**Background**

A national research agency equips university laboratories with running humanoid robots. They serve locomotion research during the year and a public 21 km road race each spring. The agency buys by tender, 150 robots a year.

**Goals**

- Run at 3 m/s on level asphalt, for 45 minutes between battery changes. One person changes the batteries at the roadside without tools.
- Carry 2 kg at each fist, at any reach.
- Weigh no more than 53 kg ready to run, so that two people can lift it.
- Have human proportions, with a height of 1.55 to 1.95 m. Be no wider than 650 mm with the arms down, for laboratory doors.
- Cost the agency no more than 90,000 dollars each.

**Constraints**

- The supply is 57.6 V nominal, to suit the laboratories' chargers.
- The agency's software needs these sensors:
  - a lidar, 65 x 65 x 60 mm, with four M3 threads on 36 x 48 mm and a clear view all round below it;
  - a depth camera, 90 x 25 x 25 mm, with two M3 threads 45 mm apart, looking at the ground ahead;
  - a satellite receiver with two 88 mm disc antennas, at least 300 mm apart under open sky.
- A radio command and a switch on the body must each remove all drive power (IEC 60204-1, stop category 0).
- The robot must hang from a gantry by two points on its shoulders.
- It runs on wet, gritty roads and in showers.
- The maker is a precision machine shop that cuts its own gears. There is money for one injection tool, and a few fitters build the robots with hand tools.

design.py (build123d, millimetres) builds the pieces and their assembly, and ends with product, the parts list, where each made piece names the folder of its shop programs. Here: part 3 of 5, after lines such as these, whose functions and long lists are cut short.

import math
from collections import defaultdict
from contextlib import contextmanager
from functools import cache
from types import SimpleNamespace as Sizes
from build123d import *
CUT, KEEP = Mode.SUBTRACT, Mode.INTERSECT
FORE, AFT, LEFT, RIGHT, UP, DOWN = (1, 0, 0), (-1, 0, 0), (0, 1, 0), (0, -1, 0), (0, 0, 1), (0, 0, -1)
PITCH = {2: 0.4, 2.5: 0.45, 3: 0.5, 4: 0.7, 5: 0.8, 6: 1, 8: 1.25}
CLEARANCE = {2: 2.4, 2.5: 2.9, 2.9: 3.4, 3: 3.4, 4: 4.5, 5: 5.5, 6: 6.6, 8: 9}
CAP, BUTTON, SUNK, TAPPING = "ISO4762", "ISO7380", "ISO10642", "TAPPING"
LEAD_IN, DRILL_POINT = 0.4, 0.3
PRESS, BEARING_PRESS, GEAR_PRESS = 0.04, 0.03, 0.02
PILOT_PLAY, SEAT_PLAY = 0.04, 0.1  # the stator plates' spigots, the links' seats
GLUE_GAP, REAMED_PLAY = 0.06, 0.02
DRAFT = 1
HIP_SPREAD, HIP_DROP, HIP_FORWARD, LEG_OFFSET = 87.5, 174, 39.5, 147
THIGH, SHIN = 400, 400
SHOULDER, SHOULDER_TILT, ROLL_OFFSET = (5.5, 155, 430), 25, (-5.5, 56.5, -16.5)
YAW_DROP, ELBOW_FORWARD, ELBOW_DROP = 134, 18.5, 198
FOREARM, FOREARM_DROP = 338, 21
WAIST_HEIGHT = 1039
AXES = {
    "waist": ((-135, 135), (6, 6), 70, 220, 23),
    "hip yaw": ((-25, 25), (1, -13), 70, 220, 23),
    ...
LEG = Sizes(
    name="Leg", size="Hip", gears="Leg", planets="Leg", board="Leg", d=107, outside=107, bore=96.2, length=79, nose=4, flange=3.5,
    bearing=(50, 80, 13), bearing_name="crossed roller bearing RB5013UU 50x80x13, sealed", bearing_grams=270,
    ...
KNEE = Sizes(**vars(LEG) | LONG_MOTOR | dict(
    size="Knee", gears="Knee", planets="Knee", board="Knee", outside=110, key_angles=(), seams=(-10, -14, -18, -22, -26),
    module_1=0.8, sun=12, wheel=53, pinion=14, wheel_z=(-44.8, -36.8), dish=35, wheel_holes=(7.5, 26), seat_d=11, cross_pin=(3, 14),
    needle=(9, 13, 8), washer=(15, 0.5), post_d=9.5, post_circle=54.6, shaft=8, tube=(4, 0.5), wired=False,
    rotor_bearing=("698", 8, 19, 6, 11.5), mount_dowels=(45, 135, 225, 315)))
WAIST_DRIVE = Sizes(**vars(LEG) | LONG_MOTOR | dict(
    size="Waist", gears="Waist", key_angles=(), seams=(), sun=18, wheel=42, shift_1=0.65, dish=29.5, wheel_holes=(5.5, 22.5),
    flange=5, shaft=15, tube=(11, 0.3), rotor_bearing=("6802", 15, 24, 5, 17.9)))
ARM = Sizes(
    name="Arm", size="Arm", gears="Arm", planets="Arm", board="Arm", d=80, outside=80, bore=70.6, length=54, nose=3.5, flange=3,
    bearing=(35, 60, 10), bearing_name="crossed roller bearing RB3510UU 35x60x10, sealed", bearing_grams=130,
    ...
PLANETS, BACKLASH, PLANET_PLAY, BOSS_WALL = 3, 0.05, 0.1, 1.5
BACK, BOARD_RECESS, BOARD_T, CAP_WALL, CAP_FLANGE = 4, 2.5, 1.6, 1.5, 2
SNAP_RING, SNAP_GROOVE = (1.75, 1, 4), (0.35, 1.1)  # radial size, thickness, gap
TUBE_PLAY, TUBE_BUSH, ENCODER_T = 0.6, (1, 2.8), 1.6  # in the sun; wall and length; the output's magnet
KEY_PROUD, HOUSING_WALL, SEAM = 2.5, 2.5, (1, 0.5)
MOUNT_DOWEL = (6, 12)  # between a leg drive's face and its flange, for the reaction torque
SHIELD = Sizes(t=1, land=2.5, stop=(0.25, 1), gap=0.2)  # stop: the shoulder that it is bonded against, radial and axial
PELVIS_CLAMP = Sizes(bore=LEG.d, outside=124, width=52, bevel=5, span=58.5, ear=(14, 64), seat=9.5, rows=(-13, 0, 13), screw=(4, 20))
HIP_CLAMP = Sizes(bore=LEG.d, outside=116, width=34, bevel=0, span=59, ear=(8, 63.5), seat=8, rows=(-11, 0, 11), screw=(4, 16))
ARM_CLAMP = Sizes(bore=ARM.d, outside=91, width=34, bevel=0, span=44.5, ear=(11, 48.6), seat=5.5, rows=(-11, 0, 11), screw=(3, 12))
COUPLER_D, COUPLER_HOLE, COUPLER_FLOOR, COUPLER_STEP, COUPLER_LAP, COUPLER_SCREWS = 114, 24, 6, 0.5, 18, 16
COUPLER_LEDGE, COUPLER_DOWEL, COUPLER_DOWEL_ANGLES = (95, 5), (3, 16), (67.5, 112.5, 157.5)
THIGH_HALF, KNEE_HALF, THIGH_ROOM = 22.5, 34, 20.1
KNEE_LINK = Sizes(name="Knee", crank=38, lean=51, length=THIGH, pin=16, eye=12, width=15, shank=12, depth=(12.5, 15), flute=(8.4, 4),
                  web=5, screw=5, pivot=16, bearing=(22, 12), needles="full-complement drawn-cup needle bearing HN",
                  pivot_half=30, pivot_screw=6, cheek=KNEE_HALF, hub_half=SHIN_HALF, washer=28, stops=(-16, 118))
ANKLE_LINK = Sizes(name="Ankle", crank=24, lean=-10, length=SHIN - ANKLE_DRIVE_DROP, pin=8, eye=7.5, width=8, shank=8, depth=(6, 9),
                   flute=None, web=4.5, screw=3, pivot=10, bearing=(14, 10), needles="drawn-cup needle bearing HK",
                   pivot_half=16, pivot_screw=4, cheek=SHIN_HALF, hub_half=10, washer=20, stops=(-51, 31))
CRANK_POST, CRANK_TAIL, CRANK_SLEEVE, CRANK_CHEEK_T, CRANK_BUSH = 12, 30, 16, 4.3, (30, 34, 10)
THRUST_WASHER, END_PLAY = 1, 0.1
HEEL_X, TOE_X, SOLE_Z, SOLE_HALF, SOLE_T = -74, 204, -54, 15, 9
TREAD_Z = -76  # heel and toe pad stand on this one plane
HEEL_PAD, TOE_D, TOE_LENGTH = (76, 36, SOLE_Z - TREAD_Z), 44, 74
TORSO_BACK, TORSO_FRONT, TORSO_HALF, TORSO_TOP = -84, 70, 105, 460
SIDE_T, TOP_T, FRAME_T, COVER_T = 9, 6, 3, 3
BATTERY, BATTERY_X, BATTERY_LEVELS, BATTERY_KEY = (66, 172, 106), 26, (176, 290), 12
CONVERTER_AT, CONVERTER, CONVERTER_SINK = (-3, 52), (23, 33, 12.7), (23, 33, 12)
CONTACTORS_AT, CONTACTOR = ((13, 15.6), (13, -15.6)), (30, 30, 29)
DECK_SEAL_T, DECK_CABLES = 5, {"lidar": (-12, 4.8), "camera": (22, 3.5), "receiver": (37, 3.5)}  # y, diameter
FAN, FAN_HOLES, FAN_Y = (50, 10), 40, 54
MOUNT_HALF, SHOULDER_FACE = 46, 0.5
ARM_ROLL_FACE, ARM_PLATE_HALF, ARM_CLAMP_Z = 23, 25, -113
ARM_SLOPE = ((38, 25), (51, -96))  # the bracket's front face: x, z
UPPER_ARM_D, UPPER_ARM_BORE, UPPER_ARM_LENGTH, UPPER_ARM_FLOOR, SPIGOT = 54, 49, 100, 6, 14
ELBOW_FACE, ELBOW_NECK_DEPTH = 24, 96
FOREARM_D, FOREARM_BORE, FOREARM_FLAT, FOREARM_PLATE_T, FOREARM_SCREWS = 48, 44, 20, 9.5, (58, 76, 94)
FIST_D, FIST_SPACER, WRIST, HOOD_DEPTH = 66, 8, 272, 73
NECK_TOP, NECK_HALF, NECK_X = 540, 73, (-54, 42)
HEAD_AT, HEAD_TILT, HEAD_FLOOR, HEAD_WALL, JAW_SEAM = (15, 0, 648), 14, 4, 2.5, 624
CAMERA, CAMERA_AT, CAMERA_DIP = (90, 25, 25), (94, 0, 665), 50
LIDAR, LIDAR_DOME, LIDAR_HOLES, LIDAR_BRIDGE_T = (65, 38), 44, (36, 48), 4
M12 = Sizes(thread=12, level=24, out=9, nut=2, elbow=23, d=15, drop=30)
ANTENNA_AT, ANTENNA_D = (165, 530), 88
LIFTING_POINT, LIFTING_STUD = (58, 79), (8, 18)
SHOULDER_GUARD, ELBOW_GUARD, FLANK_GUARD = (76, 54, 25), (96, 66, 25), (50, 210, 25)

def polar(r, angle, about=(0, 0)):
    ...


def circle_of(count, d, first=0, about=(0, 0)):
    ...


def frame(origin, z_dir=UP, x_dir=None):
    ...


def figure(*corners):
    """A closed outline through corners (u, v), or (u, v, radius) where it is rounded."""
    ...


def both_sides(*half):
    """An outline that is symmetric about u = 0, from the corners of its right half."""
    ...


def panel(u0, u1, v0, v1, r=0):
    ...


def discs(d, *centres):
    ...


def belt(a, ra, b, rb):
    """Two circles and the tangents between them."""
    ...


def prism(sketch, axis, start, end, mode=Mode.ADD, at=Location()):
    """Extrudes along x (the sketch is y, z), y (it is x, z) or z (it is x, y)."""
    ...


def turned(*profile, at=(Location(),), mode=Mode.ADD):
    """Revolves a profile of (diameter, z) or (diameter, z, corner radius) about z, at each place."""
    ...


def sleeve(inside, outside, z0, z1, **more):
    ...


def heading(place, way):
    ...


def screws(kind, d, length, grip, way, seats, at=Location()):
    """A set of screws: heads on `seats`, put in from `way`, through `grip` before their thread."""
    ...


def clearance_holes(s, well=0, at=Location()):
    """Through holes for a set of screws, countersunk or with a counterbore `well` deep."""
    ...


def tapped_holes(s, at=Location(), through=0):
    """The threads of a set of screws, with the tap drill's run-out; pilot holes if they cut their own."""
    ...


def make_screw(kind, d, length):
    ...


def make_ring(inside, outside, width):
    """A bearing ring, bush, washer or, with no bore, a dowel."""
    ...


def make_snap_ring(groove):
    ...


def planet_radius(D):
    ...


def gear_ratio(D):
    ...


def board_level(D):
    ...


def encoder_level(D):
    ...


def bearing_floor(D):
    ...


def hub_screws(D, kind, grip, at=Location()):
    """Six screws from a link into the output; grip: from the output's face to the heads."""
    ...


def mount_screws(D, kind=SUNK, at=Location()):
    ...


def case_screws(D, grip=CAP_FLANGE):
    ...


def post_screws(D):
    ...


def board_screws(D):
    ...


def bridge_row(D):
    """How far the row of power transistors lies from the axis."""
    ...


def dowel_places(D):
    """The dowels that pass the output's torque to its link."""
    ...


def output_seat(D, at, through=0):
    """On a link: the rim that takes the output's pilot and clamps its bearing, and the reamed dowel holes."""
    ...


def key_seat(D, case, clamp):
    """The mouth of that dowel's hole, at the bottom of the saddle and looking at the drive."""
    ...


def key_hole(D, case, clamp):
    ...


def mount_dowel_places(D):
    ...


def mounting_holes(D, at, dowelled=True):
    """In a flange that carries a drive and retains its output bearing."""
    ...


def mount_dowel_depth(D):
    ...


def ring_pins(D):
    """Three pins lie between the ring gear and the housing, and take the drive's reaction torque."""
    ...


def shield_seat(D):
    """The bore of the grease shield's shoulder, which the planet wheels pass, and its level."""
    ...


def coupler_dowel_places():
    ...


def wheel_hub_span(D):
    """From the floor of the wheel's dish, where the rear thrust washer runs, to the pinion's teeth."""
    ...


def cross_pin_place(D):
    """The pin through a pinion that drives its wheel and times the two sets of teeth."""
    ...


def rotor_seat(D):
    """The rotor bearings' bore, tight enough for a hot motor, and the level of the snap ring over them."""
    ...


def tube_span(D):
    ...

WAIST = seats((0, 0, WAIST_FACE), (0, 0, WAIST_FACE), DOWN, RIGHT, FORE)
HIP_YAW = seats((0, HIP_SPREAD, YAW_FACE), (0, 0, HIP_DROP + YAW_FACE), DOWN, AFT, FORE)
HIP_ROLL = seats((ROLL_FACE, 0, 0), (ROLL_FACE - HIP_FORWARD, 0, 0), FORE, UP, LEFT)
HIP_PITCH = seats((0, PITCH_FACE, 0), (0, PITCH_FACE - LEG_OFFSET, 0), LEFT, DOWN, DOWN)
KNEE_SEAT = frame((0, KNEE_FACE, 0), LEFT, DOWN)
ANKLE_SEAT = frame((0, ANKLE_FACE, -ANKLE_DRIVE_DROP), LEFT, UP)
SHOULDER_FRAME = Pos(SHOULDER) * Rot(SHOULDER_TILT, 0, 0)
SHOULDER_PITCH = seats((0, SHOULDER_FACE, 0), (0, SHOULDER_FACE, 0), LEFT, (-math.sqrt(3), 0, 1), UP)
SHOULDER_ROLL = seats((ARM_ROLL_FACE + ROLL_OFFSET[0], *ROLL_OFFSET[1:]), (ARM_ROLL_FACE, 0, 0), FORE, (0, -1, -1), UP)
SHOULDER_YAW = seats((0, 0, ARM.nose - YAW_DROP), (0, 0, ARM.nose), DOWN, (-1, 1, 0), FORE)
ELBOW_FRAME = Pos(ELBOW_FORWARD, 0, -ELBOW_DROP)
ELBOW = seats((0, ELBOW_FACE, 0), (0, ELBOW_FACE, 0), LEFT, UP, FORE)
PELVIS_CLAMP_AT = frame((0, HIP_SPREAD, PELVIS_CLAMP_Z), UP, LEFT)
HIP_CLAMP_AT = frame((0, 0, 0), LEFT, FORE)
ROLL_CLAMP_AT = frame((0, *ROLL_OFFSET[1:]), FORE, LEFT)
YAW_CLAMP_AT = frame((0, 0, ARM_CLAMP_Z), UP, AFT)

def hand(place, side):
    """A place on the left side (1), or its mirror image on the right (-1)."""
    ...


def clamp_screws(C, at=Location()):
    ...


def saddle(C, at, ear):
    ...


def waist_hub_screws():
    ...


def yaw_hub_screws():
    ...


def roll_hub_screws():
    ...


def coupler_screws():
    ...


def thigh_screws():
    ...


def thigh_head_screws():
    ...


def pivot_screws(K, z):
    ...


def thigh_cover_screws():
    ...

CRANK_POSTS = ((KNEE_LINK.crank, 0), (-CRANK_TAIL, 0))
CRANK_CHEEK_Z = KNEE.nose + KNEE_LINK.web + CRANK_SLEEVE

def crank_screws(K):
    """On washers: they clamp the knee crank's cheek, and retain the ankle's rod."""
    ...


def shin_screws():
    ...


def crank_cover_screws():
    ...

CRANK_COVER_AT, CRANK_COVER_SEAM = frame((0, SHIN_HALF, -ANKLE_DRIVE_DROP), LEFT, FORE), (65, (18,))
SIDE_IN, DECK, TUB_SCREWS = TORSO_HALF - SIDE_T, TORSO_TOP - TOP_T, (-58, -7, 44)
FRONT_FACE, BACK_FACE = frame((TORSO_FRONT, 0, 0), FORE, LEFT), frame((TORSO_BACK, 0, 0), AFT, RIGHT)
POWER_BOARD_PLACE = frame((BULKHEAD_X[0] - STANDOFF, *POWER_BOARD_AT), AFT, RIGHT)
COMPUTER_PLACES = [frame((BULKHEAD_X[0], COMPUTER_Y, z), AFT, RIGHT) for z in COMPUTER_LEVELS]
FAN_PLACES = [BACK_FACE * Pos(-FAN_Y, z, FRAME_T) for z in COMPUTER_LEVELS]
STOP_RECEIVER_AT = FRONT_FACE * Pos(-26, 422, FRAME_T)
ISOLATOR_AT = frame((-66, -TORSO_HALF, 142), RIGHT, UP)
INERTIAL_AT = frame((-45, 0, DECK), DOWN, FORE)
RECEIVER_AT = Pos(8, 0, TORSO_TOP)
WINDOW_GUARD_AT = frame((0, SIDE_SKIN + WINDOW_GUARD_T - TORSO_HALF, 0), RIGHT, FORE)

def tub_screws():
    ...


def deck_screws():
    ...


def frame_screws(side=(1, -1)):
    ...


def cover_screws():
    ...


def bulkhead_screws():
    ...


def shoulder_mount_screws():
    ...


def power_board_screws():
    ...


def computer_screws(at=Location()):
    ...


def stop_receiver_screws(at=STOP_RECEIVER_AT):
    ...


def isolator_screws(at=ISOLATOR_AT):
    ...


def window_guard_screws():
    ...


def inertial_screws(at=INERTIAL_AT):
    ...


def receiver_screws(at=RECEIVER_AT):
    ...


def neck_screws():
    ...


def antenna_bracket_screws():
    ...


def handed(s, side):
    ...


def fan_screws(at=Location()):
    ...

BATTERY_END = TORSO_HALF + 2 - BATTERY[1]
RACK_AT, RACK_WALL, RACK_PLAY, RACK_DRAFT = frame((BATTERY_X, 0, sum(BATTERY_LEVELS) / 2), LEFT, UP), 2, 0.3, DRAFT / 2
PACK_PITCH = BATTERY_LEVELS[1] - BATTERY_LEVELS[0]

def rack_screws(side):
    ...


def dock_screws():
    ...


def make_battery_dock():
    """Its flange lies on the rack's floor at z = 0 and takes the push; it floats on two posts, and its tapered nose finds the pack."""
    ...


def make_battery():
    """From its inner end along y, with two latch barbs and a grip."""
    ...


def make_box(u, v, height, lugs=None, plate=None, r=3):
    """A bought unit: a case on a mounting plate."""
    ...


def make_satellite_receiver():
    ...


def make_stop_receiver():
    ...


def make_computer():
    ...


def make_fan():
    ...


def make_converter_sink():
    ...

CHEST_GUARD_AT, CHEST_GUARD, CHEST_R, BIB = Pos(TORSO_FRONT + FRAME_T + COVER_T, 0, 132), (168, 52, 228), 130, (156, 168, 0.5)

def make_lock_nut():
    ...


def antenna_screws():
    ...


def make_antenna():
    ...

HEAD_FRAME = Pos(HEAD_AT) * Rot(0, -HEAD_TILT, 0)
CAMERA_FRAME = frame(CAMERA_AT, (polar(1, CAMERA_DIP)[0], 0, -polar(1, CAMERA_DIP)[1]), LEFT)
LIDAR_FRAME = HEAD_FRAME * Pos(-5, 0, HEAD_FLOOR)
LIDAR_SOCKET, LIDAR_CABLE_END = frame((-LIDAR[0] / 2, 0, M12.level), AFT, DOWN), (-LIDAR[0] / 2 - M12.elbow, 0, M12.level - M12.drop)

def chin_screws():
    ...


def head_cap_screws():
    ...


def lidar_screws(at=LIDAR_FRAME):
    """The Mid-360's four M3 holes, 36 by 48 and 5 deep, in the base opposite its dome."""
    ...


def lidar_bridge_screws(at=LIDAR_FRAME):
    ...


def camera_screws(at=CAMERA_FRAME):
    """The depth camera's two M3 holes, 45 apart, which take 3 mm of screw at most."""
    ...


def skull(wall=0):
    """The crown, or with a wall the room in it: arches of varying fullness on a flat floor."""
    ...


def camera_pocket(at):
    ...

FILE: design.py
def make_head_loop():
    """The open face: jaw, temples, brow and the floor of the crown."""
    depth = CAMERA[2]
    with BuildPart() as loop:
        prism(both_sides((26, NECK_TOP, 22), (60, 598, 90), (60, 700)), "x", -10, 120)
        prism(figure((4, NECK_TOP - 5), (110, NECK_TOP - 5), (110, 558, 20), (86, 628, 60), (84, 657), (109, 678), (109, 700),
                     (14, 700), (14, 650),
                     (58, 640, 26), (78, 572, 14), (4, 556)), "y", -70, 70, KEEP)
        prism(figure((-20, -70), (80, -70), (116, -40), (116, 40), (80, 70), (-20, 70)), "z", 500, 710, KEEP)
        prism(both_sides((19, NECK_TOP + 15, 16), (50, 604, 70), (50, 657, 12)), "x", -20, 130, CUT)
        for temple in section(loop.part, Plane.XY.offset(JAW_SEAM), mode=Mode.PRIVATE).faces():
            core = offset(temple, -SEAM[1], mode=Mode.PRIVATE)
            extrude(offset(temple, 2, mode=Mode.PRIVATE) - core, SEAM[0], dir=UP, mode=CUT)
        prism(panel(-200, 200, -90, 90), "z", 1, 90, CUT, HEAD_FRAME)
        with BuildPart(mode=Mode.PRIVATE) as floor:
            add(skull())
            split(bisect_by=Plane.XY.offset(HEAD_FLOOR), keep=Keep.BOTTOM)
        add(HEAD_FRAME * floor.part)
        turned((0, 0), (LIDAR_DOME + 24, 0), (LIDAR_DOME + 24, -HEAD_FLOOR), (LIDAR_DOME + 12, -HEAD_FLOOR, 4),
               (LIDAR_DOME + 8, -HEAD_FLOOR - 4), (0, -HEAD_FLOOR - 4), at=[LIDAR_FRAME])  # the dome's bezel
        prism(panel(-28, 28, -41, 5), "z", -depth - camera_screws().grip, -depth, at=CAMERA_FRAME)
        camera_pocket(CAMERA_FRAME)
        prism(panel(-33, 33, -33, 33), "z", 0, LIDAR[1], CUT, LIDAR_FRAME)
        prism(discs(LIDAR_DOME + 2), "z", -16, 0, CUT, LIDAR_FRAME)
        prism(discs(16, (-52, 22)), "z", -1, HEAD_FLOOR, CUT, HEAD_FRAME)  # the camera's cable
        prism(discs(M12.d + 3, LIDAR_CABLE_END[:2]), "z", -HEAD_FLOOR - 1, 0, CUT, LIDAR_FRAME)  # the lidar's plug
        for s in (camera_screws(), lidar_bridge_screws()):
            clearance_holes(s)
        clearance_holes(head_cap_screws(), at=HEAD_FRAME)
        tapped_holes(chin_screws())
    return loop.part


def make_neck():
    (x0, x1), z = NECK_X, TORSO_TOP
    with BuildPart() as neck:
        prism(both_sides((NECK_HALF, z), (NECK_HALF, NECK_TOP, 30)), "x", x0, x1)
        prism(both_sides((NECK_HALF - 14, z), (NECK_HALF - 14, NECK_TOP - 6, 20)), "x", x0, x1, CUT)
        prism(panel(x0 + 20, x1 - 20, z - 20, z + 44, 12), "y", -NECK_HALF, NECK_HALF, CUT)
        for level in range(z + 14, z + 50, 6):  # ribs down the front of both legs
            prism(panel(x1 - 1.5, x1, level, level + 3.2), "y", -NECK_HALF, NECK_HALF, CUT)
        tapped_holes(neck_screws())
        clearance_holes(chin_screws())
    return neck.part


def make_lidar_bridge():
    """The lidar hangs from it under the crown"""
    side, height = LIDAR
    with BuildPart() as bridge:
        prism(both_sides((12, -41.5), (23, -29), (23, 29), (12, 41.5)), "z", height, height + LIDAR_BRIDGE_T)
        for s in (1, -1):
            prism(panel(-12, 12, s * (side / 2 + 1), s * 41.5), "z", 0, height)
        prism(panel(-12, 12, -20, 20, 6), "z", height, height + LIDAR_BRIDGE_T, CUT)
        clearance_holes(lidar_screws(Location()))
        tapped_holes(lidar_bridge_screws(Location()))
    return bridge.part


def make_lidar():
    (side, height), r = LIDAR, LIDAR_DOME / 2
    with BuildPart() as lidar:
        add(make_box(side, side, height, r=6))
        turned((0, 0), (LIDAR_DOME, 0), (LIDAR_DOME, -r, r - 2), (0, -r))
        sleeve(0, M12.thread, 0, M12.out, at=[LIDAR_SOCKET])
        tapped_holes(lidar_screws(Location()), through=5)
    return lidar.part


def make_lidar_plug():
    """Along its socket's axis; the cable leaves along x."""
    with BuildPart() as plug:
        turned((M12.thread, M12.nut), (M12.d, M12.nut), (M12.d, 13), (M12.d - 2, 13), (M12.d - 2, M12.elbow + 7, 3), (0, M12.elbow + 7),
               (0, M12.out), (M12.thread, M12.out))
        turned((0, 0), (11, 0), (11, M12.drop - 10), (8, M12.drop), (0, M12.drop), at=[frame((0, 0, M12.elbow), FORE)])
    return plug.part


def make_camera():
    width, height, depth = CAMERA
    with BuildPart() as camera:
        prism(belt(((height - width) / 2, 0), height / 2, ((width - height) / 2, 0), height / 2), "z", -depth, 0)
        glass = lambda r: belt(((height - width) / 2, 0), r, ((width - height) / 2, 0), r)
        prism(glass(height / 2 - 2) - glass(height / 2 - 3), "z", -0.5, 0, CUT)
        prism(belt((-14, 0), 7, (-10, 0), 7), "z", -0.4, 0, CUT)  # the projector's window
        for x in (-32, -12, 18, 33):
            turned((0, 0), (9, 0), (9, -0.8), (4, -0.8), (4, -1.6), (0, -1.6), at=[Pos(x, 0, 0)], mode=CUT)
        tapped_holes(camera_screws(Location()), through=5.5)
    return camera.part

# ================================================================ arms
def make_shoulder_mount():
    """In the tilted frame of the pitch axis; its slanted foot lies on the side plate."""
    torso = SHOULDER_FRAME.inverse()
    with BuildPart() as mount:
        prism(panel(-MOUNT_HALF, MOUNT_HALF, -MOUNT_HALF, MOUNT_HALF, 16), "y", -90, SHOULDER_FACE + ARM.flange)
        prism(panel(-100, 100, 300, 520), "y", 0, TORSO_HALF, CUT, torso)
        prism(discs(ARM.d + 0.2), "y", -90, SHOULDER_FACE, CUT)
        prism(discs(ARM.d + 6), "y", -90, SHOULDER_FACE - 8, CUT)
        mounting_holes(ARM, SHOULDER_PITCH.case)
        tapped_holes(shoulder_mount_screws(), torso)
    return mount.part


def pitch_hub_screws():
    return hub_screws(ARM, CAP, 6, SHOULDER_PITCH.out)


def make_shoulder_yoke():
    face, centre, w, hub = SHOULDER_FACE + ARM.nose, ROLL_OFFSET[1:], ARM_CLAMP.width / 2, ARM.hub_d / 2
    with BuildPart() as yoke:
        saddle(ARM_CLAMP, ROLL_CLAMP_AT, 11)
        prism(figure((face, -hub), polar(ARM_CLAMP.outside / 2, 215, centre), centre, (centre[0] - 11, centre[1] + ARM_CLAMP.ear[1]),
                     (face, hub + 1)),
              "x", -w, w)
        prism(discs(ARM.hub_d), "y", face, face + 6)
        prism(discs(ARM.d, centre), "x", -hub, hub, CUT)
        output_seat(ARM, SHOULDER_PITCH.out)
        clearance_holes(pitch_hub_screws(), well=36)
        tapped_holes(clamp_screws(ARM_CLAMP, ROLL_CLAMP_AT))
        for case in (SHOULDER_ROLL.case, HALF_TURN["z"] * hand(SHOULDER_ROLL.case, -1)):  # one for each arm
            key_hole(ARM, case, ROLL_CLAMP_AT)
        prism(discs(ARM.mouth[0]), "y", face, centre[0], CUT)
        prism(belt((face + 13, 0), 2.9, (centre[0], 0), 2.9), "x", -hub, hub, CUT)  # cable way
    return yoke.part


def arm_roll_hub_screws():
    return hub_screws(ARM, CAP, 6, SHOULDER_ROLL.out)


def make_arm_bracket():
    back, half, (top, low) = ARM_ROLL_FACE + ARM.nose, ARM_PLATE_HALF, ARM_SLOPE
    bottom, cap = ARM_CLAMP_Z - ARM_CLAMP.width / 2, SHOULDER_YAW.case.position.Z - board_level(ARM) + ARM.cap_h + 1
    with BuildPart() as bracket:
        prism(figure((back, top[1]), top, low, (low[0], bottom), (back, bottom)), "y", -half, half)
        prism(belt((0, 0), half, (0, bottom), half), "x", 0, 60, KEEP)
        saddle(ARM_CLAMP, YAW_CLAMP_AT, 11)
        prism(figure(polar(ARM_CLAMP.outside / 2, -63), (low[0], -half), (low[0], half), polar(ARM_CLAMP.outside / 2, 63)), "z", bottom,
              low[1])
        prism(discs(ARM.d), "z", bottom, cap, CUT)
        output_seat(ARM, SHOULDER_ROLL.out)
        clearance_holes(arm_roll_hub_screws(), well=20)
        tapped_holes(clamp_screws(ARM_CLAMP, YAW_CLAMP_AT))
        key_hole(ARM, SHOULDER_YAW.case, YAW_CLAMP_AT)
        prism(panel(5 - half, half - 5, -54, -25, 5), "x", back, back + 7, CUT)
        prism(discs(ARM.mouth[0]), "x", back, 60, CUT)
        prism(belt((0, 0), 2.6, (0, -72), 2.6), "x", back + 9, 60, CUT)  # cable way under the guard
    return bracket.part


HOOD_FRONT = Plane.YZ.offset(ARM_CLAMP.width / 2)


def hood_blank():
    with BuildPart() as blank:
        outline = figure((-16, -18, 5), (36, -18, 3), (*polar(63, -42), 4), *[(*polar(65, a), 25) for a in (-5, 35, 75)],
                         (*polar(62, 105), 6))
        extrude(HOOD_FRONT * outline, -HOOD_DEPTH, taper=DRAFT)
    return blank.part


@cache
def make_shoulder_hood():
    """About the roll axis."""
    ear = ARM_CLAMP.ear[1] + 1.4
    with BuildPart() as hood:
        add(hood_blank())
        for room in (discs(ARM_CLAMP.outside + 0.6), figure((-40, 0), (28, 0), (28, 32), (12.5, ear), (-40, ear))):
            extrude(HOOD_FRONT * room, 6 - HOOD_DEPTH, taper=DRAFT / 2, mode=CUT)
    return hood.part


def make_guard(u, v, thickness):
    with BuildPart() as guard:
        prism(panel(-u / 2, u / 2, -v / 2, v / 2, 6), "z", 0, thickness)
    return guard.part


def upper_arm_screws():
    ways, r = [(*p, 0) for p in circle_of(4, 2, 45)], UPPER_ARM_D / 2 - 0.3
    return screws(SUNK, 3, 8, r - UPPER_ARM_BORE / 2, ways, [(r * x, r * y, SPIGOT / 2 - UPPER_ARM_LENGTH) for x, y, _ in ways])


UPPER_ARM_CABLE_HOLE = -62


def make_upper_arm():
    end = -UPPER_ARM_LENGTH
    with BuildPart() as tube:
        turned((ARM.mouth[0], 0), (UPPER_ARM_D - 2, 0), (UPPER_ARM_D, -1), (UPPER_ARM_D, end), (UPPER_ARM_BORE + 2 * LEAD_IN, end),
               (UPPER_ARM_BORE, end + LEAD_IN), (UPPER_ARM_BORE, -UPPER_ARM_FLOOR), (ARM.mouth[0], -UPPER_ARM_FLOOR))
        output_seat(ARM, SHOULDER_YAW.out, through=UPPER_ARM_FLOOR)
        clearance_holes(hub_screws(ARM, CAP, UPPER_ARM_FLOOR, SHOULDER_YAW.out))
        clearance_holes(upper_arm_screws())
        prism(discs(10, (0, UPPER_ARM_CABLE_HOLE)), "x", -UPPER_ARM_D, 0, CUT)
        prism(discs(5, (0, -16)), "x", -UPPER_ARM_D, UPPER_ARM_D, CUT)
    return tube.part


@cache
def make_elbow_housing():
    """About the elbow's axis: a drum whose neck runs out round into the upper arm."""
    x, r, top, neck = -ELBOW_FORWARD, UPPER_ARM_D / 2, ELBOW_DROP - UPPER_ARM_LENGTH, Pos(-ELBOW_FORWARD, 0, 0)
    with BuildPart() as housing:
        with BuildSketch() as side_view:
            Circle(ELBOW_FORWARD + r)
            add(panel(x - r, x + r, 0, top))
            fillet([v for v in side_view.vertices() if abs(v.X - x - r) < 0.01 and v.Y < top - 1], 6.5)
        prism(side_view.sketch, "y", -r, r)
        turned((0, -60), (170, -60), (170, 0), (80, 50, 60), (UPPER_ARM_D - 0.2, top), (0, top), at=[neck], mode=KEEP)
        prism(discs(UPPER_ARM_BORE - SEAT_PLAY), "z", top, top + SPIGOT, at=neck)
        prism(discs(40), "z", top + SPIGOT - ELBOW_NECK_DEPTH, top + SPIGOT, CUT, neck)
        prism(discs(ARM.d + SEAT_PLAY), "y", -r, ELBOW_FACE, CUT)
        prism(discs(ARM.d + 4), "y", -r, ELBOW_FACE - 8, CUT)
        mounting_holes(ARM, ELBOW.case)
        tapped_holes(upper_arm_screws(), ELBOW_FRAME.inverse(), through=7)
    return housing.part


FOREARM_OUTSIDE = ELBOW_FACE + ARM.nose + FOREARM_PLATE_T
ROOT_BORE = 24
FOREARM_PROFILE = ((ROOT_BORE, 36), (FOREARM_D, 36), (FOREARM_D, WRIST), (FOREARM_BORE, WRIST), (FOREARM_BORE, 104), (ROOT_BORE, 104))
FOREARM_AXIS = frame((0, 0, -FOREARM_DROP), FORE, UP)


def elbow_hub_screws():
    return hub_screws(ARM, CAP, 5, ELBOW.out)


def forearm_screws():
    return screws(CAP, 4, 12, 5, LEFT, [(x, FOREARM_FLAT + 5, -FOREARM_DROP) for x in FOREARM_SCREWS])


@cache
def make_forearm_plate():
    first, last = (FOREARM_SCREWS[0], -FOREARM_DROP), (FOREARM_SCREWS[-1], -FOREARM_DROP)
    with BuildPart() as plate:
        prism(belt((0, 0), 34, last, 13), "y", ELBOW_FACE + ARM.nose, FOREARM_OUTSIDE)
        fillet(plate.faces().sort_by(Axis.Y)[-1].edges(), 4)
        prism(belt(first, 11, last, 11), "y", FOREARM_FLAT, ELBOW_FACE + ARM.nose)
        output_seat(ARM, ELBOW.out)
        clearance_holes(elbow_hub_screws(), well=9)
        clearance_holes(forearm_screws(), well=15)
    return plate.part


@cache
def make_forearm():
    """Along z, from the elbow; x is up."""
    link = FOREARM_AXIS.inverse()
    with BuildPart() as forearm:
        turned(*FOREARM_PROFILE)
        prism(discs(2 * (ELBOW_FORWARD + UPPER_ARM_D / 2) + 4), "y", -30, 30, CUT, link)
        prism(panel(0, FOREARM_SCREWS[-1] + 12, -60, 20), "y", FOREARM_FLAT, 30, CUT, link)
        tapped_holes(forearm_screws(), link, through=10)
    return forearm.part


def fist_screw():
    return screws(BUTTON, 6, 20, 10, UP, [(0, 0, 10)])


def make_wrist_plug():
    seat = FOREARM_BORE - GLUE_GAP
    with BuildPart() as plug:
        turned((6, -12), (seat - 1, -12), (seat, -11.5), (seat, -2), (FOREARM_D, -2), (FOREARM_D, 0), (6, 0))
    return plug.part


FIST_CENTRE = FOREARM - FIST_D / 2 - WRIST - 2


def make_fist():
    with BuildPart() as fist:
        with Locations((0, 0, FIST_CENTRE)):
            Sphere(FIST_D / 2)
        extrude(discs(FOREARM_D), FIST_CENTRE, taper=-DRAFT)
        prism(discs(FIST_D), "z", -10, 0, CUT)
        clearance_holes(fist_screw(), well=FIST_D)
        prism(discs(FIST_SPACER - 0.3), "z", 0, FIST_D, CUT)
        prism(discs(9, *circle_of(6, 30, 30)), "z", 12, FIST_D, CUT)
        prism(discs(7, *circle_of(10, 50, 18)), "z", 20, FIST_D, CUT)
    return fist.part


# ================================================================ layout: copies, bodies, joints, order
PLACES, STOCK, BOUGHT = defaultdict(list), {}, {}
BODIES = defaultdict(list, pelvis=[])
JOINS, JOINTS, COUPLES, LOOPS, DRIVES, ORDER = [], [], [], [], [], []
BENCH = [ORDER]
UNITS = {}


def numbers(vector):
    return [round(v, 5) for v in vector]


def spot(place, *point):
    return numbers((place * Pos(*point)).position)


def place_copy(name, body, at):
    PLACES[name].append(at)
    BODIES[body].append(copy := f"{name}-{len(PLACES[name])}")
    return copy


def step(copies, way=None, travel=60):
    copies = [copies] if isinstance(copies, str) else copies
    BENCH[-1].append({"put": copies, **({"from": numbers(way), "travel": travel} if way is not None else {})})
    return copies[0]


def put(name, body, at, way=None, travel=60, **joins):
    """Places a copy as the next step; way: where it comes from, in its own frame; joins: press=copy and the like."""
    copy = step(place_copy(name, body, at), way and heading(at, way), travel)
    JOINS.extend([copy, other, how] for how, other in joins.items())
    return copy


@contextmanager
def group(name, way=None, travel=120):
    """What is put inside is built aside, and then fitted from `way`."""
    BENCH.append([])
    yield
    steps = BENCH.pop()
    BENCH[-1].append({"group": name, "steps": steps})
    step("@" + name, way, travel)


def buy(name, what, shape, **more):
    BOUGHT[name], STOCK[name] = {"bought": what, **more}, shape
    return name


def screw_in(s, body, at, side=1, well=0):
    """Machine screws are set with medium threadlocker, which is no piece here"""
    size = f"{s.d}x{s.length}" if s.kind == TAPPING else f"M{s.d}x{s.length}"
    word = {CAP: "Cap", BUTTON: "Button", SUNK: "Countersunk", TAPPING: "Tapping"}[s.kind]
    name = buy(f"{word} screw {size}", f"{s.kind} {size}", make_screw(s.kind, s.d, s.length), finish="blackened steel")
    by_way = defaultdict(list)
    for seat in handed(s, side).at:
        by_way[tuple(numbers(heading(at * seat, UP)))].append(place_copy(name, body, at * seat))
    for way, copies in by_way.items():
        for together in copies if well else [copies]:
            step(together, way, s.length + well + 2)


STEEL = {"material": "bearing steel 100Cr6", "finish": "steel"}
BRONZE = {"material": "phosphor bronze", "finish": "bronze"}


def hard_dowel(d, length):
    return buy(f"Dowel {d}x{length}", f"hardened dowel pin {d}x{length} m6, ISO 8734", make_ring(0, d, length), **STEEL)


def hinge(name, on, moves, at, axis, **more):
    JOINTS.append({"name": name, "type": "hinge", "on": on, "moves": moves, "at": numbers(at.position),
                   "axis": numbers(heading(at, axis)), **more})


def output_angle(case, out):
    """How far the output is turned in its housing; planets and sun have rolled accordingly."""
    way = heading(out, FORE)
    return math.degrees(math.atan2(way.dot(heading(case, LEFT)), way.dot(heading(case, FORE))))


def put_all(name, body, places, way, travel=60, **joins):
    """Like copies in one step; way: in the product's frame."""
    copies = [place_copy(name, body, at) for at in places]
    JOINS.extend([copy, other, how] for copy in copies for how, other in joins.items())
    step(copies, way, travel)


def fit_gearbox(D, joint, fixed, output, case, at, crank, flanged):
    """Housing, ring gear, carrier with its bearing, the three stepped planets, and the shield that shuts in their grease."""
    front, rear, N, P = heading(at, UP), heading(at, DOWN), D.name, D.planets
    planets = [at * Rot(0, 0, 360 * k / PLANETS) * Pos(planet_radius(D), 0, 0) for k in range(PLANETS)]
    (journal, cup, length), (across, thick) = D.needle, D.washer
    needles = buy(f"{P} planet needle bearing", f"drawn-cup needle bearing HK{journal:02}{length:02} {journal}x{cup}x{length}",
                  make_ring(journal + 0.03, cup, length), **STEEL)
    washer = buy(f"{P} planet washer", f"hardened thrust washer {journal}x{across}x{thick}, DIN 988",
                 make_ring(journal + 0.1, across, thick), **STEEL)
    cross_pin = buy("Coiled pin {}x{}".format(*D.cross_pin), "heavy-duty coiled roll pin {}x{}, ISO 8748".format(*D.cross_pin),
                    make_ring(0, *D.cross_pin), material="spring steel", finish="steel")

    def planet_bearings(z, seat):
        put_all(needles, output, [p * Pos(0, 0, z) for p in planets], rear, 40, press=seat)

    housing = put("Hip pitch drive housing" if "hip pitch" in joint else f"{D.size} drive housing", fixed, case)
    if flanged and D.mount_dowels:
        put_all(hard_dowel(*MOUNT_DOWEL), fixed, [case * Pos(*p, -mount_dowel_depth(D)) for p in mount_dowel_places(D)], front,
                press=housing)
    if D is KNEE:
        put_all(hard_dowel(*COUPLER_DOWEL), fixed, [case * Pos(*p, board_level(D) - COUPLER_LEDGE[1]) for p in coupler_dowel_places()],
                rear, glue=housing)
    put_all(hard_dowel(*D.ring_pin), fixed, [case * p for p in ring_pins(D)], front, glue=housing)
    ring = put(f"{N} ring gear", fixed, case, UP, press=housing)
    with group(f"{joint} carrier", front):
        carrier = put(f"{D.gears} carrier", output, at)
        planet_bearings(D.carrier_z[0], carrier)
        # The front washers are wider than the way through the ring gear, so they are bonded to the carrier and come in with it
        put_all(washer, output, [p * Pos(0, 0, D.carrier_z[0] - thick) for p in planets], rear, 40, glue=carrier)
        tube = put(f"{D.size} cable tube", output, at, DOWN, 90, glue=carrier)
        if D.wired:
            put(f"{D.size} tube bush", output, at * frame((0, 0, tube_span(D)[1]), DOWN), DOWN, 20, glue=tube)
        put_all(hard_dowel(*D.dowel), output, [at * Pos(*p, D.nose + D.dowel_proud - D.dowel[1]) for p in dowel_places(D)], front,
                press=carrier)
        (bore, outside, width), rings = D.bearing, []
        for which, body, seat, ends in (("inner", output, carrier, (bore, (bore + outside) / 2 - 0.1)),
                                        ("outer", fixed, housing, ((bore + outside) / 2, outside))):
            name = buy(f"{N} output bearing {which} ring", D.bearing_name, make_ring(*ends, width), **STEEL, grams=D.bearing_grams / 2)
            rings.append(place_copy(name, body, at * Pos(0, 0, -width)))
            JOINS.append([rings[-1], seat, "press"])
        step(rings, front)
    for k, seat in enumerate(planets, 1):
        planet, place = f"{joint} planet {k}", seat * Rot(0, 0, -output_angle(case, at) * D.ring / D.pinion)
        with group(planet, rear):
            pinion = put(f"{P} planet pinion", planet, place)
            put(cross_pin, planet, place * cross_pin_place(D), UP, 20, press=pinion)
            wheel = put(f"{D.gears} planet wheel", planet, place * Rot(0, 0, 180 + 180 / D.wheel), DOWN, press=pinion)
            put(washer, planet, place * Pos(0, 0, wheel_hub_span(D)[0] - thick), DOWN, 20)
        hinge(planet, output, planet, place * Pos(0, 0, D.ring_z[0]), UP)
        COUPLES.append({"follows": planet, "drive": crank[0], "ratio": -crank[1] * D.ring / D.pinion, "between": [pinion, ring]})
    with group(f"{joint} carrier plate", rear):
        planet_bearings(D.plate_z[0], put(f"{P} carrier plate", output, at))
    screw_in(post_screws(D), output, at)
    put(f"{N} grease shield", fixed, case * Pos(0, 0, shield_seat(D)[1] - SHIELD.t), DOWN, glue=housing)
    return housing, carrier, tube, wheel


def fit_motor(D, joint, fixed, at, out):
    """Stator plate with stator and bearings, and the rotor on its sun shaft."""
    front, rotor = heading(at, UP), f"{joint} rotor"
    code, bore, outside, width, shoulder = D.rotor_bearing
    motor = f"frameless outer-rotor motor {D.stator_d}x{D.stack} {D.slots}N{D.poles}P 60 V with thermistor"
    BOUGHT[f"{D.size} stator"] = {"bought": motor, "material": "copper", "finish": "copper",
                                  "grams": D.motor_grams[0]}
    BOUGHT[f"{D.size} magnet ring"] = {"bought": motor, **STEEL, "grams": D.motor_grams[1]}
    BOUGHT[f"{D.gears} rotor encoder ring"] = {"bought": f"{D.poles}-pole encoder magnet ring on a steel hub, bore {bore}", **STEEL}
    clip = buy(f"Snap ring {outside}", f"snap ring SB{outside}, a spring clip for bores",
               make_snap_ring(outside + 2 * SNAP_GROOVE[0]), material="spring steel", finish="blackened steel", flexible=True)
    with group(f"{joint} motor", heading(at, DOWN)):
        plate = put(f"{D.size} stator plate", fixed, at)
        races = []
        for k in range(2):
            place = at * Pos(0, 0, bearing_floor(D) + k * width)
            inner = buy(f"Bearing {code} inner ring", f"BEARING {code}", make_ring(bore, shoulder, width))
            outer = buy(f"Bearing {code} outer ring", f"BEARING {code}", make_ring(shoulder + 0.2, outside, width))
            races.append(place_copy(inner, rotor, place))
            JOINS.append([step([place_copy(outer, fixed, place), races[-1]], front), plate, "press"])
        put(clip, fixed, at * Pos(0, 0, rotor_seat(D)[1]), UP, 30, snap=plate)
        stator = put(f"{D.size} stator", fixed, at, UP, glue=plate)
        with group(rotor, front):
            sun = put(f"{D.size} sun shaft", rotor, at * Rot(0, 0, output_angle(at, out) * gear_ratio(D)))
            hub = put(f"{D.size} rotor hub", rotor, at, DOWN, press=sun)
            magnets = put(f"{D.size} magnet ring", rotor, at, DOWN, glue=hub)
        JOINS.extend([race, sun, "press"] for race in races)
        put(f"{D.gears} rotor encoder ring", rotor, at * Pos(0, 0, encoder_level(D)), DOWN, glue=sun)
    hinge(rotor, fixed, rotor, at * Pos(0, 0, bearing_floor(D) + width), UP)
    return plate, stator, magnets, sun


def fit_drive(D, joint, at, out, clamp=None, cap="", crank=None, with_it=None):
    """Builds a joint's drive, and screws it to its link's flange or straps it into `clamp` (strap, sizes, place, saddle)."""
    turns = next(j for j in JOINTS if j["name"] == (crank or joint))
    fixed, output, sense = turns["on"], turns["moves"], round(heading(at, UP).dot(Vector(turns["axis"])))
    if joint == "waist":  # its housing turns with the torso
        fixed, output, sense = output, fixed, -sense
    crank = (turns["name"], sense)
    if clamp:
        put(hard_dowel(*D.key), fixed, key_seat(D, at, clamp[2]) * Pos(0, 0, KEY_PROUD - D.key[1]), UP, 20, press=clamp[3])
    with group(f"{joint} drive", heading(clamp[2], FORE) if clamp else heading(at, DOWN), 70 if clamp else D.length + 30):
        housing, carrier, tube, wheel = fit_gearbox(D, joint, fixed, output, at, out, crank, not clamp)
        plate, stator, magnets, sun = fit_motor(D, joint, fixed, at, out)
        end, seat = at * Pos(0, 0, encoder_level(D)), D.tube[0] + 2 * TUBE_BUSH[0] * D.wired
        magnet = buy(f"{D.gears} output encoder ring", f"2-pole encoder magnet ring {seat}x{D.output_ring}x{ENCODER_T}",
                     make_ring(seat + GLUE_GAP, D.output_ring, ENCODER_T), **STEEL)
        put(magnet, output, end, DOWN, glue=put(f"{D.size} tube bush", output, end, DOWN, glue=tube) if D.wired else tube)
        if D.name == "Leg":  # leads the bridge's heat into the stator plate
            pad = buy("Thermal pad", f"silicone thermal gap pad 44x7x{BOARD_RECESS}", make_box(44, 7, BOARD_RECESS, r=0),
                      material="silicone", finish="grey rubber")
            put(pad, fixed, at * Pos(0, bridge_row(D), board_level(D)), DOWN, 20, glue=plate)
        board = put(f"{D.board} driver board", fixed, at * Pos(0, 0, board_level(D)) * Rot(180, 0, 0), UP, solder=stator)
        screw_in(board_screws(D), fixed, at)
        if clamp:
            put(f"{D.name} bearing retainer", fixed, at, UP)
            screw_in(mount_screws(D), fixed, at)
        if with_it:
            with_it()
        lid = None if cap is None else put(cap or f"{D.name} drive cap", fixed, at, DOWN)
        screw_in(case_screws(D, 0 if cap is None else CAP_FLANGE), fixed, at)
    unit = UNITS[joint] = Sizes(D=D, at=at, board=board, carrier=carrier, lid=lid, sealed=False)
    if clamp:
        unit.strap = put(clamp[0], fixed, clamp[2], FORE, clamp=housing)
        screw_in(clamp_screws(clamp[1]), fixed, clamp[2])
    else:
        screw_in(mount_screws(D), fixed, at)
    COUPLES.append({"follows": f"{joint} rotor", "drive": crank[0], "ratio": sense * gear_ratio(D), "between": [sun, wheel]})
    rated, peak, speed = AXES[joint.removeprefix("left ").removeprefix("right ")][2:]
    DRIVES.append({"joint": joint, "by": [stator, magnets], "rated": rated, "peak": peak, "speed": round(math.degrees(speed)),
                   "brake": False})
    return unit


def seal_plugs(joint):
    """The seal comes along the lead once its plugs are in. The drives inside the torso need none."""
    unit = UNITS[joint]
    name, how = ("Coupler seal", "press") if unit.D is KNEE else (f"{unit.D.name} plug seal", "snap")
    unit.sealed = put(name, body_of(unit.lid), unit.at, FORE, 12, **{how: unit.lid})


HALF_TURN = {"x": Rot(180, 0, 0), "z": Rot(0, 0, 180)}
LINKS = {"pelvis": Pos(0, 0, WAIST_HEIGHT) * Rot(0, 0, -90)}
SIDES = {"left": 1, "right": -1}


def axis(which, kind, parent, child, offset, way):
    side, ((low, high), drawn) = SIDES.get(which, 1), AXES[kind][:2]
    if side < 0 and way != LEFT:
        low, high = -high, -low
    angle, at = drawn[side < 0], LINKS[parent] * hand(offset, side)
    LINKS[child] = at * Rot(*[angle * k for k in way])
    hinge(f"{which} {kind}".strip(), parent, child, at, way, range=[low - angle, high - angle])
    return LINKS[child]


def fit_torso():
    body, T = "torso", axis("", "waist", "pelvis", "torso", Location(), UP)
    put("Pelvis", "pelvis", LINKS["pelvis"])
    with group("waist", UP, 30):
        put("Tub", body, T)
        fit_drive(WAIST_DRIVE, "waist", T * WAIST.case, LINKS["pelvis"] * WAIST.out, cap="Waist drive cap")
    screw_in(waist_hub_screws(), "pelvis", LINKS["pelvis"])
    return T


def fit_flank(T, which):
    """A side plate with its shoulder mount and pitch drive."""
    side, body = SIDES[which], "torso"
    shoulder = T * hand(SHOULDER_FRAME, side)
    Y = axis(which, "shoulder pitch", body, f"{which} yoke", SHOULDER_FRAME, LEFT)
    put(f"{which.capitalize()} side plate", body, T)
    if side < 0:
        put("Window guard", body, T * WINDOW_GUARD_AT, DOWN, 20)
        screw_in(window_guard_screws(), body, T * WINDOW_GUARD_AT)
    put("Shoulder mount", body, shoulder if side > 0 else shoulder * HALF_TURN["z"], LEFT)
    screw_in(shoulder_mount_screws(), body, T, side)
    fit_drive(ARM, f"{which} shoulder pitch", shoulder * hand(SHOULDER_PITCH.case, side), Y * hand(SHOULDER_PITCH.out, side))


def fit_chest(T):
    body, black = "torso", {"material": "ABS", "finish": "black plastic"}
    with group("chest", UP, 60):
        fit_flank(T, "right")
        with group("electronics", heading(T, LEFT)):
            put("Bulkhead", body, T)
            board, face = put("Power board", body, T * POWER_BOARD_PLACE, UP), T * POWER_BOARD_PLACE * Pos(0, 0, BOARD_T)
            buy("Converter", "sixteenth-brick DC/DC module with base plate, 36-75 V to 12 V 17 A", make_box(*CONVERTER, r=0),
                material="aluminium 6061-T6", finish="black anodised", grams=35)
            buy("Converter sink", "extruded heat sink {}x{}x{} with thermal adhesive".format(*CONVERTER_SINK), make_converter_sink(),
                material="aluminium 6061-T6", finish="black anodised")
            module = put("Converter", body, face * Pos(CONVERTER_AT), UP, 30, solder=board)
            put("Converter sink", body, face * Pos(*CONVERTER_AT, CONVERTER[2]), UP, 30, glue=module)
            buy("Contactor", "DC power relay for boards, 40 A 450 V either way, coil 12 V 3 W", make_box(*CONTACTOR, r=1.5),
                material="PBT-GF30 V0", finish="black plastic", grams=51)
            put_all("Contactor", body, [face * Pos(p) for p in CONTACTORS_AT], heading(face, UP), 30, solder=board)
            screw_in(power_board_screws(), body, T)
            buy("Computer", "computer module, Core i7 with heat sink and 4-channel CAN card, 12 V 40 W", make_computer(),
                material="aluminium 6061-T6", finish="dark grey paint", grams=380)
            for place in COMPUTER_PLACES:
                put("Computer", body, T * place, UP)
                screw_in(computer_screws(place), body, T)
        with group("rack", heading(T, LEFT)):
            put("Battery rack", body, T * RACK_AT)
            buy("Battery dock", "floating blind-mate battery socket, 2 poles 80 V 60 A and 2 signal contacts", make_battery_dock(),
                grams=14, **black, threads=threads_for(dock_screws()))
            washer = buy("Dock washer", "wide washer 3.2x9x0.8, ISO 7093", make_ring(3.2, 9, dock_screws().grip), **STEEL)
            for s in (-1, 1):
                dock = T * RACK_AT * Pos(s * PACK_PITCH / 2, 0, BATTERY_END)
                put("Battery dock", body, dock, UP, BATTERY[1])
                put_all(washer, body, [dock * p * Pos(0, 0, -dock_screws().grip) for p in dock_screws().at], heading(dock, DOWN), 30)
                screw_in(dock_screws(), body, dock)
        with group("left flank", heading(T, LEFT), 40):
            fit_flank(T, "left")
        for side in SIDES.values():
            screw_in(bulkhead_screws(), body, T, side)
            screw_in(rack_screws(side), body, T)
    for side in SIDES.values():
        screw_in(tub_screws(), body, T, side, well=60)


def threads_for(s, at=Location(), depth=6):
    """The tapped holes of a bought unit that takes this set of screws."""
    return [{"male": False, "d": s.d, "pitch": PITCH[s.d], "from": spot(at * p, 0, 0, -s.grip), "to": spot(at * p, 0, 0, -s.grip - depth)}
            for p in s.at]


def m12_thread(male, at=Location()):
    return {"male": male, "d": M12.thread, "pitch": 1, "from": spot(at, 0, 0, M12.nut), "to": spot(at, 0, 0, M12.out)}


def fit_deck(T):
    """The top plate with all that stands on it: antennas, satellite receiver, neck and head."""
    body, black = "torso", {"material": "aluminium 6061-T6", "finish": "black paint"}
    with group("deck", UP, 40):
        put("Top plate", body, T)
        for side in SIDES.values():
            under = T * frame((LIFTING_POINT[0], side * LIFTING_POINT[1], DECK), DOWN)
            put("Lifting point", body, under * frame((0, 0, -TOP_T), DOWN), UP, 30)
            put(buy("Washer M8", "ISO7089 M8", make_ring(8.4, 16, 1.6)), body, under, UP, 20)
            put(buy("Lock nut M8", "ISO7040 M8", make_lock_nut()), body, under * Pos(0, 0, 1.6), UP, 20)
        buy("Inertial unit", "6-axis inertial unit, USB 5 V", make_box(26, 30, 14, inertial_screws(Location()), (26, 48)), grams=30,
            **black)
        put("Inertial unit", body, T * INERTIAL_AT, UP)
        screw_in(inertial_screws(), body, T)
        buy("Satellite receiver", "dual-antenna RTK satellite receiver, USB 5 V 2 W",
            make_satellite_receiver(), grams=260, **black)
        put("Satellite receiver", body, T * RECEIVER_AT, UP)
        screw_in(receiver_screws(), body, T)
        antenna = Pos(0, *ANTENNA_AT)
        buy("Antenna", "multi-band satellite disc antenna", make_antenna(), material="ASA", finish="white plastic", grams=110,
            threads=threads_for(antenna_screws(), antenna.inverse(), 8))
        for turn in (Location(), HALF_TURN["z"]):
            with group(f"antenna {len(PLACES['Antenna']) + 1}", UP):
                put("Antenna bracket", body, T * turn)
                put("Antenna", body, T * turn * antenna, UP)
                screw_in(antenna_screws(), body, T * turn)
            screw_in(antenna_bracket_screws(), body, T * turn)
        with group("head", UP):
            put("Head loop", body, T)
            buy("Depth camera", "stereo depth camera D435i, USB 5 V", make_camera(), grams=72, **black,
                threads=threads_for(camera_screws(Location()), depth=5.5))
            put("Depth camera", body, T * CAMERA_FRAME, UP, 28)
            screw_in(camera_screws(), body, T)
            buy("Lidar", "360 degree lidar Mid-360, 12 V 6.5 W", make_lidar(), material="aluminium 6061-T6", finish="#1b2a3a plastic",
                grams=265, threads=[*threads_for(lidar_screws(Location()), depth=5), m12_thread(True, LIDAR_SOCKET)])
            buy("Lidar plug", "angled M12 plug, 12 pins, A-coded", make_lidar_plug(), material="PA6", finish="black plastic", grams=18,
                threads=[m12_thread(False)])
            with group("lidar", heading(T * LIDAR_FRAME, UP), 60):
                put("Lidar", body, T * LIDAR_FRAME)
                put("Lidar plug", body, T * LIDAR_FRAME * LIDAR_SOCKET, UP, 20)
            put("Lidar bridge", body, T * LIDAR_FRAME, UP)
            screw_in(lidar_screws(), body, T)
            screw_in(lidar_bridge_screws(), body, T)
            put("Head cap", body, T * HEAD_FRAME, UP, 80)
            screw_in(head_cap_screws(), body, T * HEAD_FRAME)
            put("Neck", body, T, DOWN)
            screw_in(chin_screws(), body, T)
        screw_in(neck_screws(), body, T)
        put("Deck seal", body, T * Pos(0, 0, TORSO_TOP - DECK_SEAL_T), UP, 20, press="Top plate-1")
    for side in SIDES.values():
        screw_in(deck_screws(), body, T, side)

def close_torso(T):
    body = "torso"
    buy("Isolator", "loop-key isolator switch, 80 V", make_box(54, 26, 24, isolator_screws(Location()), (72, 20)),
        material="PA6", finish="orange plastic", grams=35)
    put("Isolator", body, T * ISOLATOR_AT, UP, 20)
    screw_in(isolator_screws(), body, T)
    buy("Fan", "fan 50x50x10 12 V 1.5 W", make_fan(), material="PBT-GF30", finish="black plastic", grams=20,
        threads=threads_for(fan_screws(), depth=FAN[1]))
    buy("Stop receiver", "radio emergency-stop receiver with relay contact, 12 V", make_stop_receiver(),
        material="ABS", finish="black plastic", grams=60)
    for name, face in (("Chest frame", FRONT_FACE), ("Back frame", BACK_FACE)):
        put(name, body, T * face, UP, 20)
        screw_in(frame_screws(), body, T * face)
        if face is FRONT_FACE:
            put("Stop receiver", body, T * STOP_RECEIVER_AT, UP, 20)
            screw_in(stop_receiver_screws(), body, T)
        with group(f"{name} cover", heading(T * face, UP), 20):
            put("Vented cover", body, T * face * Pos(0, 0, FRAME_T))
            for place in FAN_PLACES if face is BACK_FACE else ():
                put("Fan", body, T * place, DOWN)
                screw_in(fan_screws(place), body, T)
        screw_in(cover_screws(), body, T * face)
    guard = put("Chest guard", body, T * CHEST_GUARD_AT, FORE, 20, glue="Vented cover-1")
    put("Bib", body, T * CHEST_GUARD_AT * Pos(CHEST_GUARD[1] - CHEST_R, 0, 26), FORE, 20, glue=guard)
    put("Flank guard", body, T * frame((TORSO_BACK + FLANK_GUARD[0] / 2, TORSO_HALF, 245), LEFT), UP, 20, glue="Left side plate-1")
    buy("Battery", "lithium-ion pack 16S 57.6 V 7.5 Ah with protection board on CAN, thermistor, switch and latches", make_battery(),
        material="PC-ABS V0", finish="black plastic", grams=2500)
    for z in BATTERY_LEVELS:
        put("Battery", body, T * Pos(BATTERY_X, BATTERY_END, z), LEFT, BATTERY[1], snap="Left side plate-1")


def fit_linkage(K, D, which, link, child, seat, cap=None):
    """A knee or an ankle: its axis, the hinges of crank and rod, and their loop. Gives the rod's place and the child link's frame."""
    side, joint, L = SIDES[which], f"{which} {K.name.lower()}", LINKS[link]
    C = axis(which, K.name.lower(), link, child, Pos(0, 0, -THIGH), LEFT)
    angle, crank, rod = AXES[K.name.lower()][1][side < 0], f"{joint} crank", f"{joint} rod"
    x, z = polar(K.crank, K.lean - angle)
    out = L * hand(frame(seat.position, LEFT, (x, 0, z)), side)
    eye = L * hand(frame((x, 0, seat.position.Z + z), LEFT, DOWN), side)
    hinge(crank, link, crank, L * Pos(0, side * seat.position.Y, seat.position.Z), LEFT)
    hinge(rod, crank, rod, eye, UP)
    LOOPS.append({"between": [rod, child], "at": spot(eye, K.length, 0, 0), "axis": numbers(heading(L, LEFT))})
    return Sizes(K=K, D=D, joint=joint, side=side, link=link, child=child, crank=crank, rod=rod, case=L * hand(seat, side), out=out,
                 eye=eye,
                 frame=C, pivot=L * frame((0, 0, -THIGH), (0, side, 0)), outward=heading(L, (0, side, 0)))


def thrust_washer(J, face):
    K = J.K
    name = buy(f"{K.name} thrust washer", f"bronze thrust washer {K.pivot}x{K.washer}x{THRUST_WASHER}",
               make_ring(K.pivot + 0.2, K.washer, THRUST_WASHER), **BRONZE)
    put(name, J.link, J.pivot * Pos(0, 0, face * (K.hub_half + END_PLAY) - THRUST_WASHER * (face < 0)), UP, 70)


def fit_crank(J):
    K = J.K
    put(f"{K.name} crank", J.crank, J.out, UP)
    screw_in(hub_screws(J.D, SUNK, K.web), J.crank, J.out)
    if K is KNEE_LINK:
        ring = buy("Crank sleeve", f"needle bearing inner ring IR {CRANK_POST}x{K.pin}x{CRANK_SLEEVE}",
                   make_ring(CRANK_POST, K.pin, CRANK_SLEEVE), **STEEL)
        put_all(ring, J.crank, [J.out * Pos(*p, CRANK_CHEEK_Z - CRANK_SLEEVE) for p in CRANK_POSTS], J.outward, 30)
    put(f"{K.name} pin", J.link, J.pivot, UP)
    thrust_washer(J, -1)


def pivot_bearing(J, face, seat):
    K, (outside, width) = J.K, J.K.bearing
    name = buy(f"{K.name} needle bearing", f"{K.needles}{K.pivot}{width} {K.pivot}x{outside}x{width}",
               make_ring(K.pivot + 0.03, outside, width), **STEEL)
    put(name, J.child, J.pivot * Pos(0, 0, face * K.hub_half - width * (face > 0)), (0, 0, face), 20, press=seat)


def fit_rod(J, way):
    K = J.K
    bush = buy(f"{K.name} rod bush", f"PTFE-lined plain bearing bush {K.pin}x{K.pin + 2}x{K.width}",
               make_ring(K.pin + 0.03, K.pin + 2, K.width), **BRONZE)
    with group(J.rod, way, 40):
        rod = put(f"{K.name} rod", J.rod, J.eye)
        for x in (0, K.length):
            put(bush, J.rod, J.eye * Pos(x, 0, -K.width / 2), UP, 20, press=rod)


def rod_pin(J, length, seat):
    put(hard_dowel(J.K.pin, length), J.child, J.eye * Pos(J.K.length, 0, -length / 2), UP, 40, press=seat)


def retain_rod(J):
    K, s = J.K, crank_screws(J.K)
    hole, across = CLEARANCE[K.screw], min(K.pin, CRANK_POST) + 4
    if K is KNEE_LINK:
        put("Crank cheek", J.crank, J.out, UP, 20)
    name = buy(f"{K.name} rod washer", f"wide washer {hole}x{across}x1", make_ring(hole, across, 1), **STEEL)
    put_all(name, J.crank, [J.out * p * Pos(0, 0, -1) for p in s.at], J.outward, 20)
    screw_in(s, J.crank, J.out)


def fit_hip_yaw(which):
    side, P = SIDES[which], LINKS["pelvis"]
    A = axis(which, "hip yaw", "pelvis", f"{which} hip bracket", Pos(0, HIP_SPREAD, -HIP_DROP), UP)
    fit_drive(LEG, f"{which} hip yaw", P * hand(HIP_YAW.case, side), A * hand(HIP_YAW.out, side),
              ("Pelvis clamp", PELVIS_CLAMP, P * hand(PELVIS_CLAMP_AT, side), "Pelvis-1"))


def fit_leg(which):
    side, Which = SIDES[which], which.capitalize()
    bracket, hip, thigh, shin, foot = (f"{which} {n}" for n in ("hip bracket", "hip", "thigh", "shin", "foot"))
    h, outward, inward, A = lambda place: hand(place, side), (0, side, 0), (0, -side, 0), LINKS[bracket]
    B = axis(which, "hip roll", bracket, hip, Pos(HIP_FORWARD, 0, 0), FORE)
    put("Hip bracket", bracket, A, DOWN)
    screw_in(yaw_hub_screws(), bracket, A)
    fit_drive(LEG, f"{which} hip roll", A * h(HIP_ROLL.case), B * h(HIP_ROLL.out))
    cradle = put("Hip saddle", hip, B if side > 0 else B * HALF_TURN["x"], FORE, 10)
    screw_in(roll_hub_screws(), hip, B)
    T = axis(which, "hip pitch", hip, thigh, Pos(0, LEG_OFFSET, 0), LEFT)
    knee = fit_linkage(KNEE_LINK, KNEE, which, thigh, shin, KNEE_SEAT)
    ankle = fit_linkage(ANKLE_LINK, ARM, which, shin, foot, ANKLE_SEAT)
    S, F, inner = knee.frame, ankle.frame, f"{Which} inner thigh-1"

    def knee_drive():
        coupler = put("Coupler", thigh, T * h(HIP_PITCH.out), UP)
        screw_in(hub_screws(LEG, SUNK, COUPLER_FLOOR), thigh, T * h(HIP_PITCH.out))
        with group(f"{which} inner thigh", knee.outward, 50):
            put(f"{Which} inner thigh", thigh, T)
            fit_drive(KNEE, knee.joint, knee.case, knee.out, cap=None, crank=knee.crank).lid = coupler
        screw_in(coupler_screws(), thigh, knee.case)

    fit_drive(LEG, f"{which} hip pitch", B * h(HIP_PITCH.case), T * h(HIP_PITCH.out),
              ("Hip strap", HIP_CLAMP, B * h(HIP_CLAMP_AT), cradle), with_it=knee_drive)
    fit_crank(knee)
    with group(f"{which} inner shin", knee.outward, 130):
        half = put(f"{Which} inner shin", shin, S)
        pivot_bearing(knee, -1, half)
        rod_pin(knee, 2 * KNEE_LINK.pin, half)
        fit_drive(ARM, ankle.joint, ankle.case, ankle.out, cap=f"{Which} ankle cooler", crank=ankle.crank)
    fit_rod(knee, knee.outward)
    retain_rod(knee)
    fit_crank(ankle)
    with group(foot, ankle.outward, 50):
        blade = put("Foot", foot, F)
        for face in (1, -1):
            pivot_bearing(ankle, face, blade)
        fit_rod(ankle, heading(F, UP))
        rod_pin(ankle, 20, blade)
        put("Heel pad", foot, F * Pos(HEEL_X + HEEL_PAD[0] / 2, 0, SOLE_Z), DOWN, glue=blade)
        put("Toe pad", foot, F * frame((TOE_X, 0, TREAD_Z + TOE_D / 2), FORE, UP), UP, 90, glue=blade)
    retain_rod(ankle)
    thrust_washer(ankle, 1)
    with group(f"{which} outer shin", knee.outward, 50):
        pivot_bearing(knee, 1, put(f"{Which} outer shin", shin, S))
    screw_in(shin_screws(), shin, S, side, well=14)
    screw_in(pivot_screws(ANKLE_LINK, -SHIN), shin, S)
    put("Crank cover", shin, S * h(CRANK_COVER_AT), UP)
    screw_in(crank_cover_screws(), shin, S, side)
    thrust_washer(knee, 1)
    with group(f"{which} outer thigh", knee.outward, 60):
        outer, (bore, outside, length) = put(f"{Which} outer thigh", thigh, T), CRANK_BUSH
        # The bush comes oversize for its H7 seat, and its bore is drawn as it is when fitted
        bush = buy("Crank bush", f"PTFE-lined plain bearing bush {bore}x{outside}x{length}, ISO 3547",
                   make_ring(bore + 0.03, outside + PRESS, length), **BRONZE)
        put(bush, thigh, T * frame((0, side * (THIGH_HALF - length), 0), outward), UP, 20, press=outer)
    for s in (thigh_screws(), thigh_head_screws(), pivot_screws(KNEE_LINK, -THIGH)):
        screw_in(s, thigh, T, side, well=24)
    for joint in list(AXES)[1:6]:
        seal_plugs(f"{which} {joint}")
    put(f"{Which} thigh cover", thigh, T, inward, 20)
    screw_in(thigh_cover_screws(), thigh, T, side, well=16)
    for y, half in ((24 * (side > 0), outer), (24 * (side < 0), inner)):
        put("Hip guard rim", thigh, T * frame((0, y, 0), RIGHT, FORE), LEFT, 80, glue=half)
    put("Hip guard", thigh, T * frame((0, side * THIGH_HALF, 0), outward, (-side, 0, 0)), UP, glue=outer)
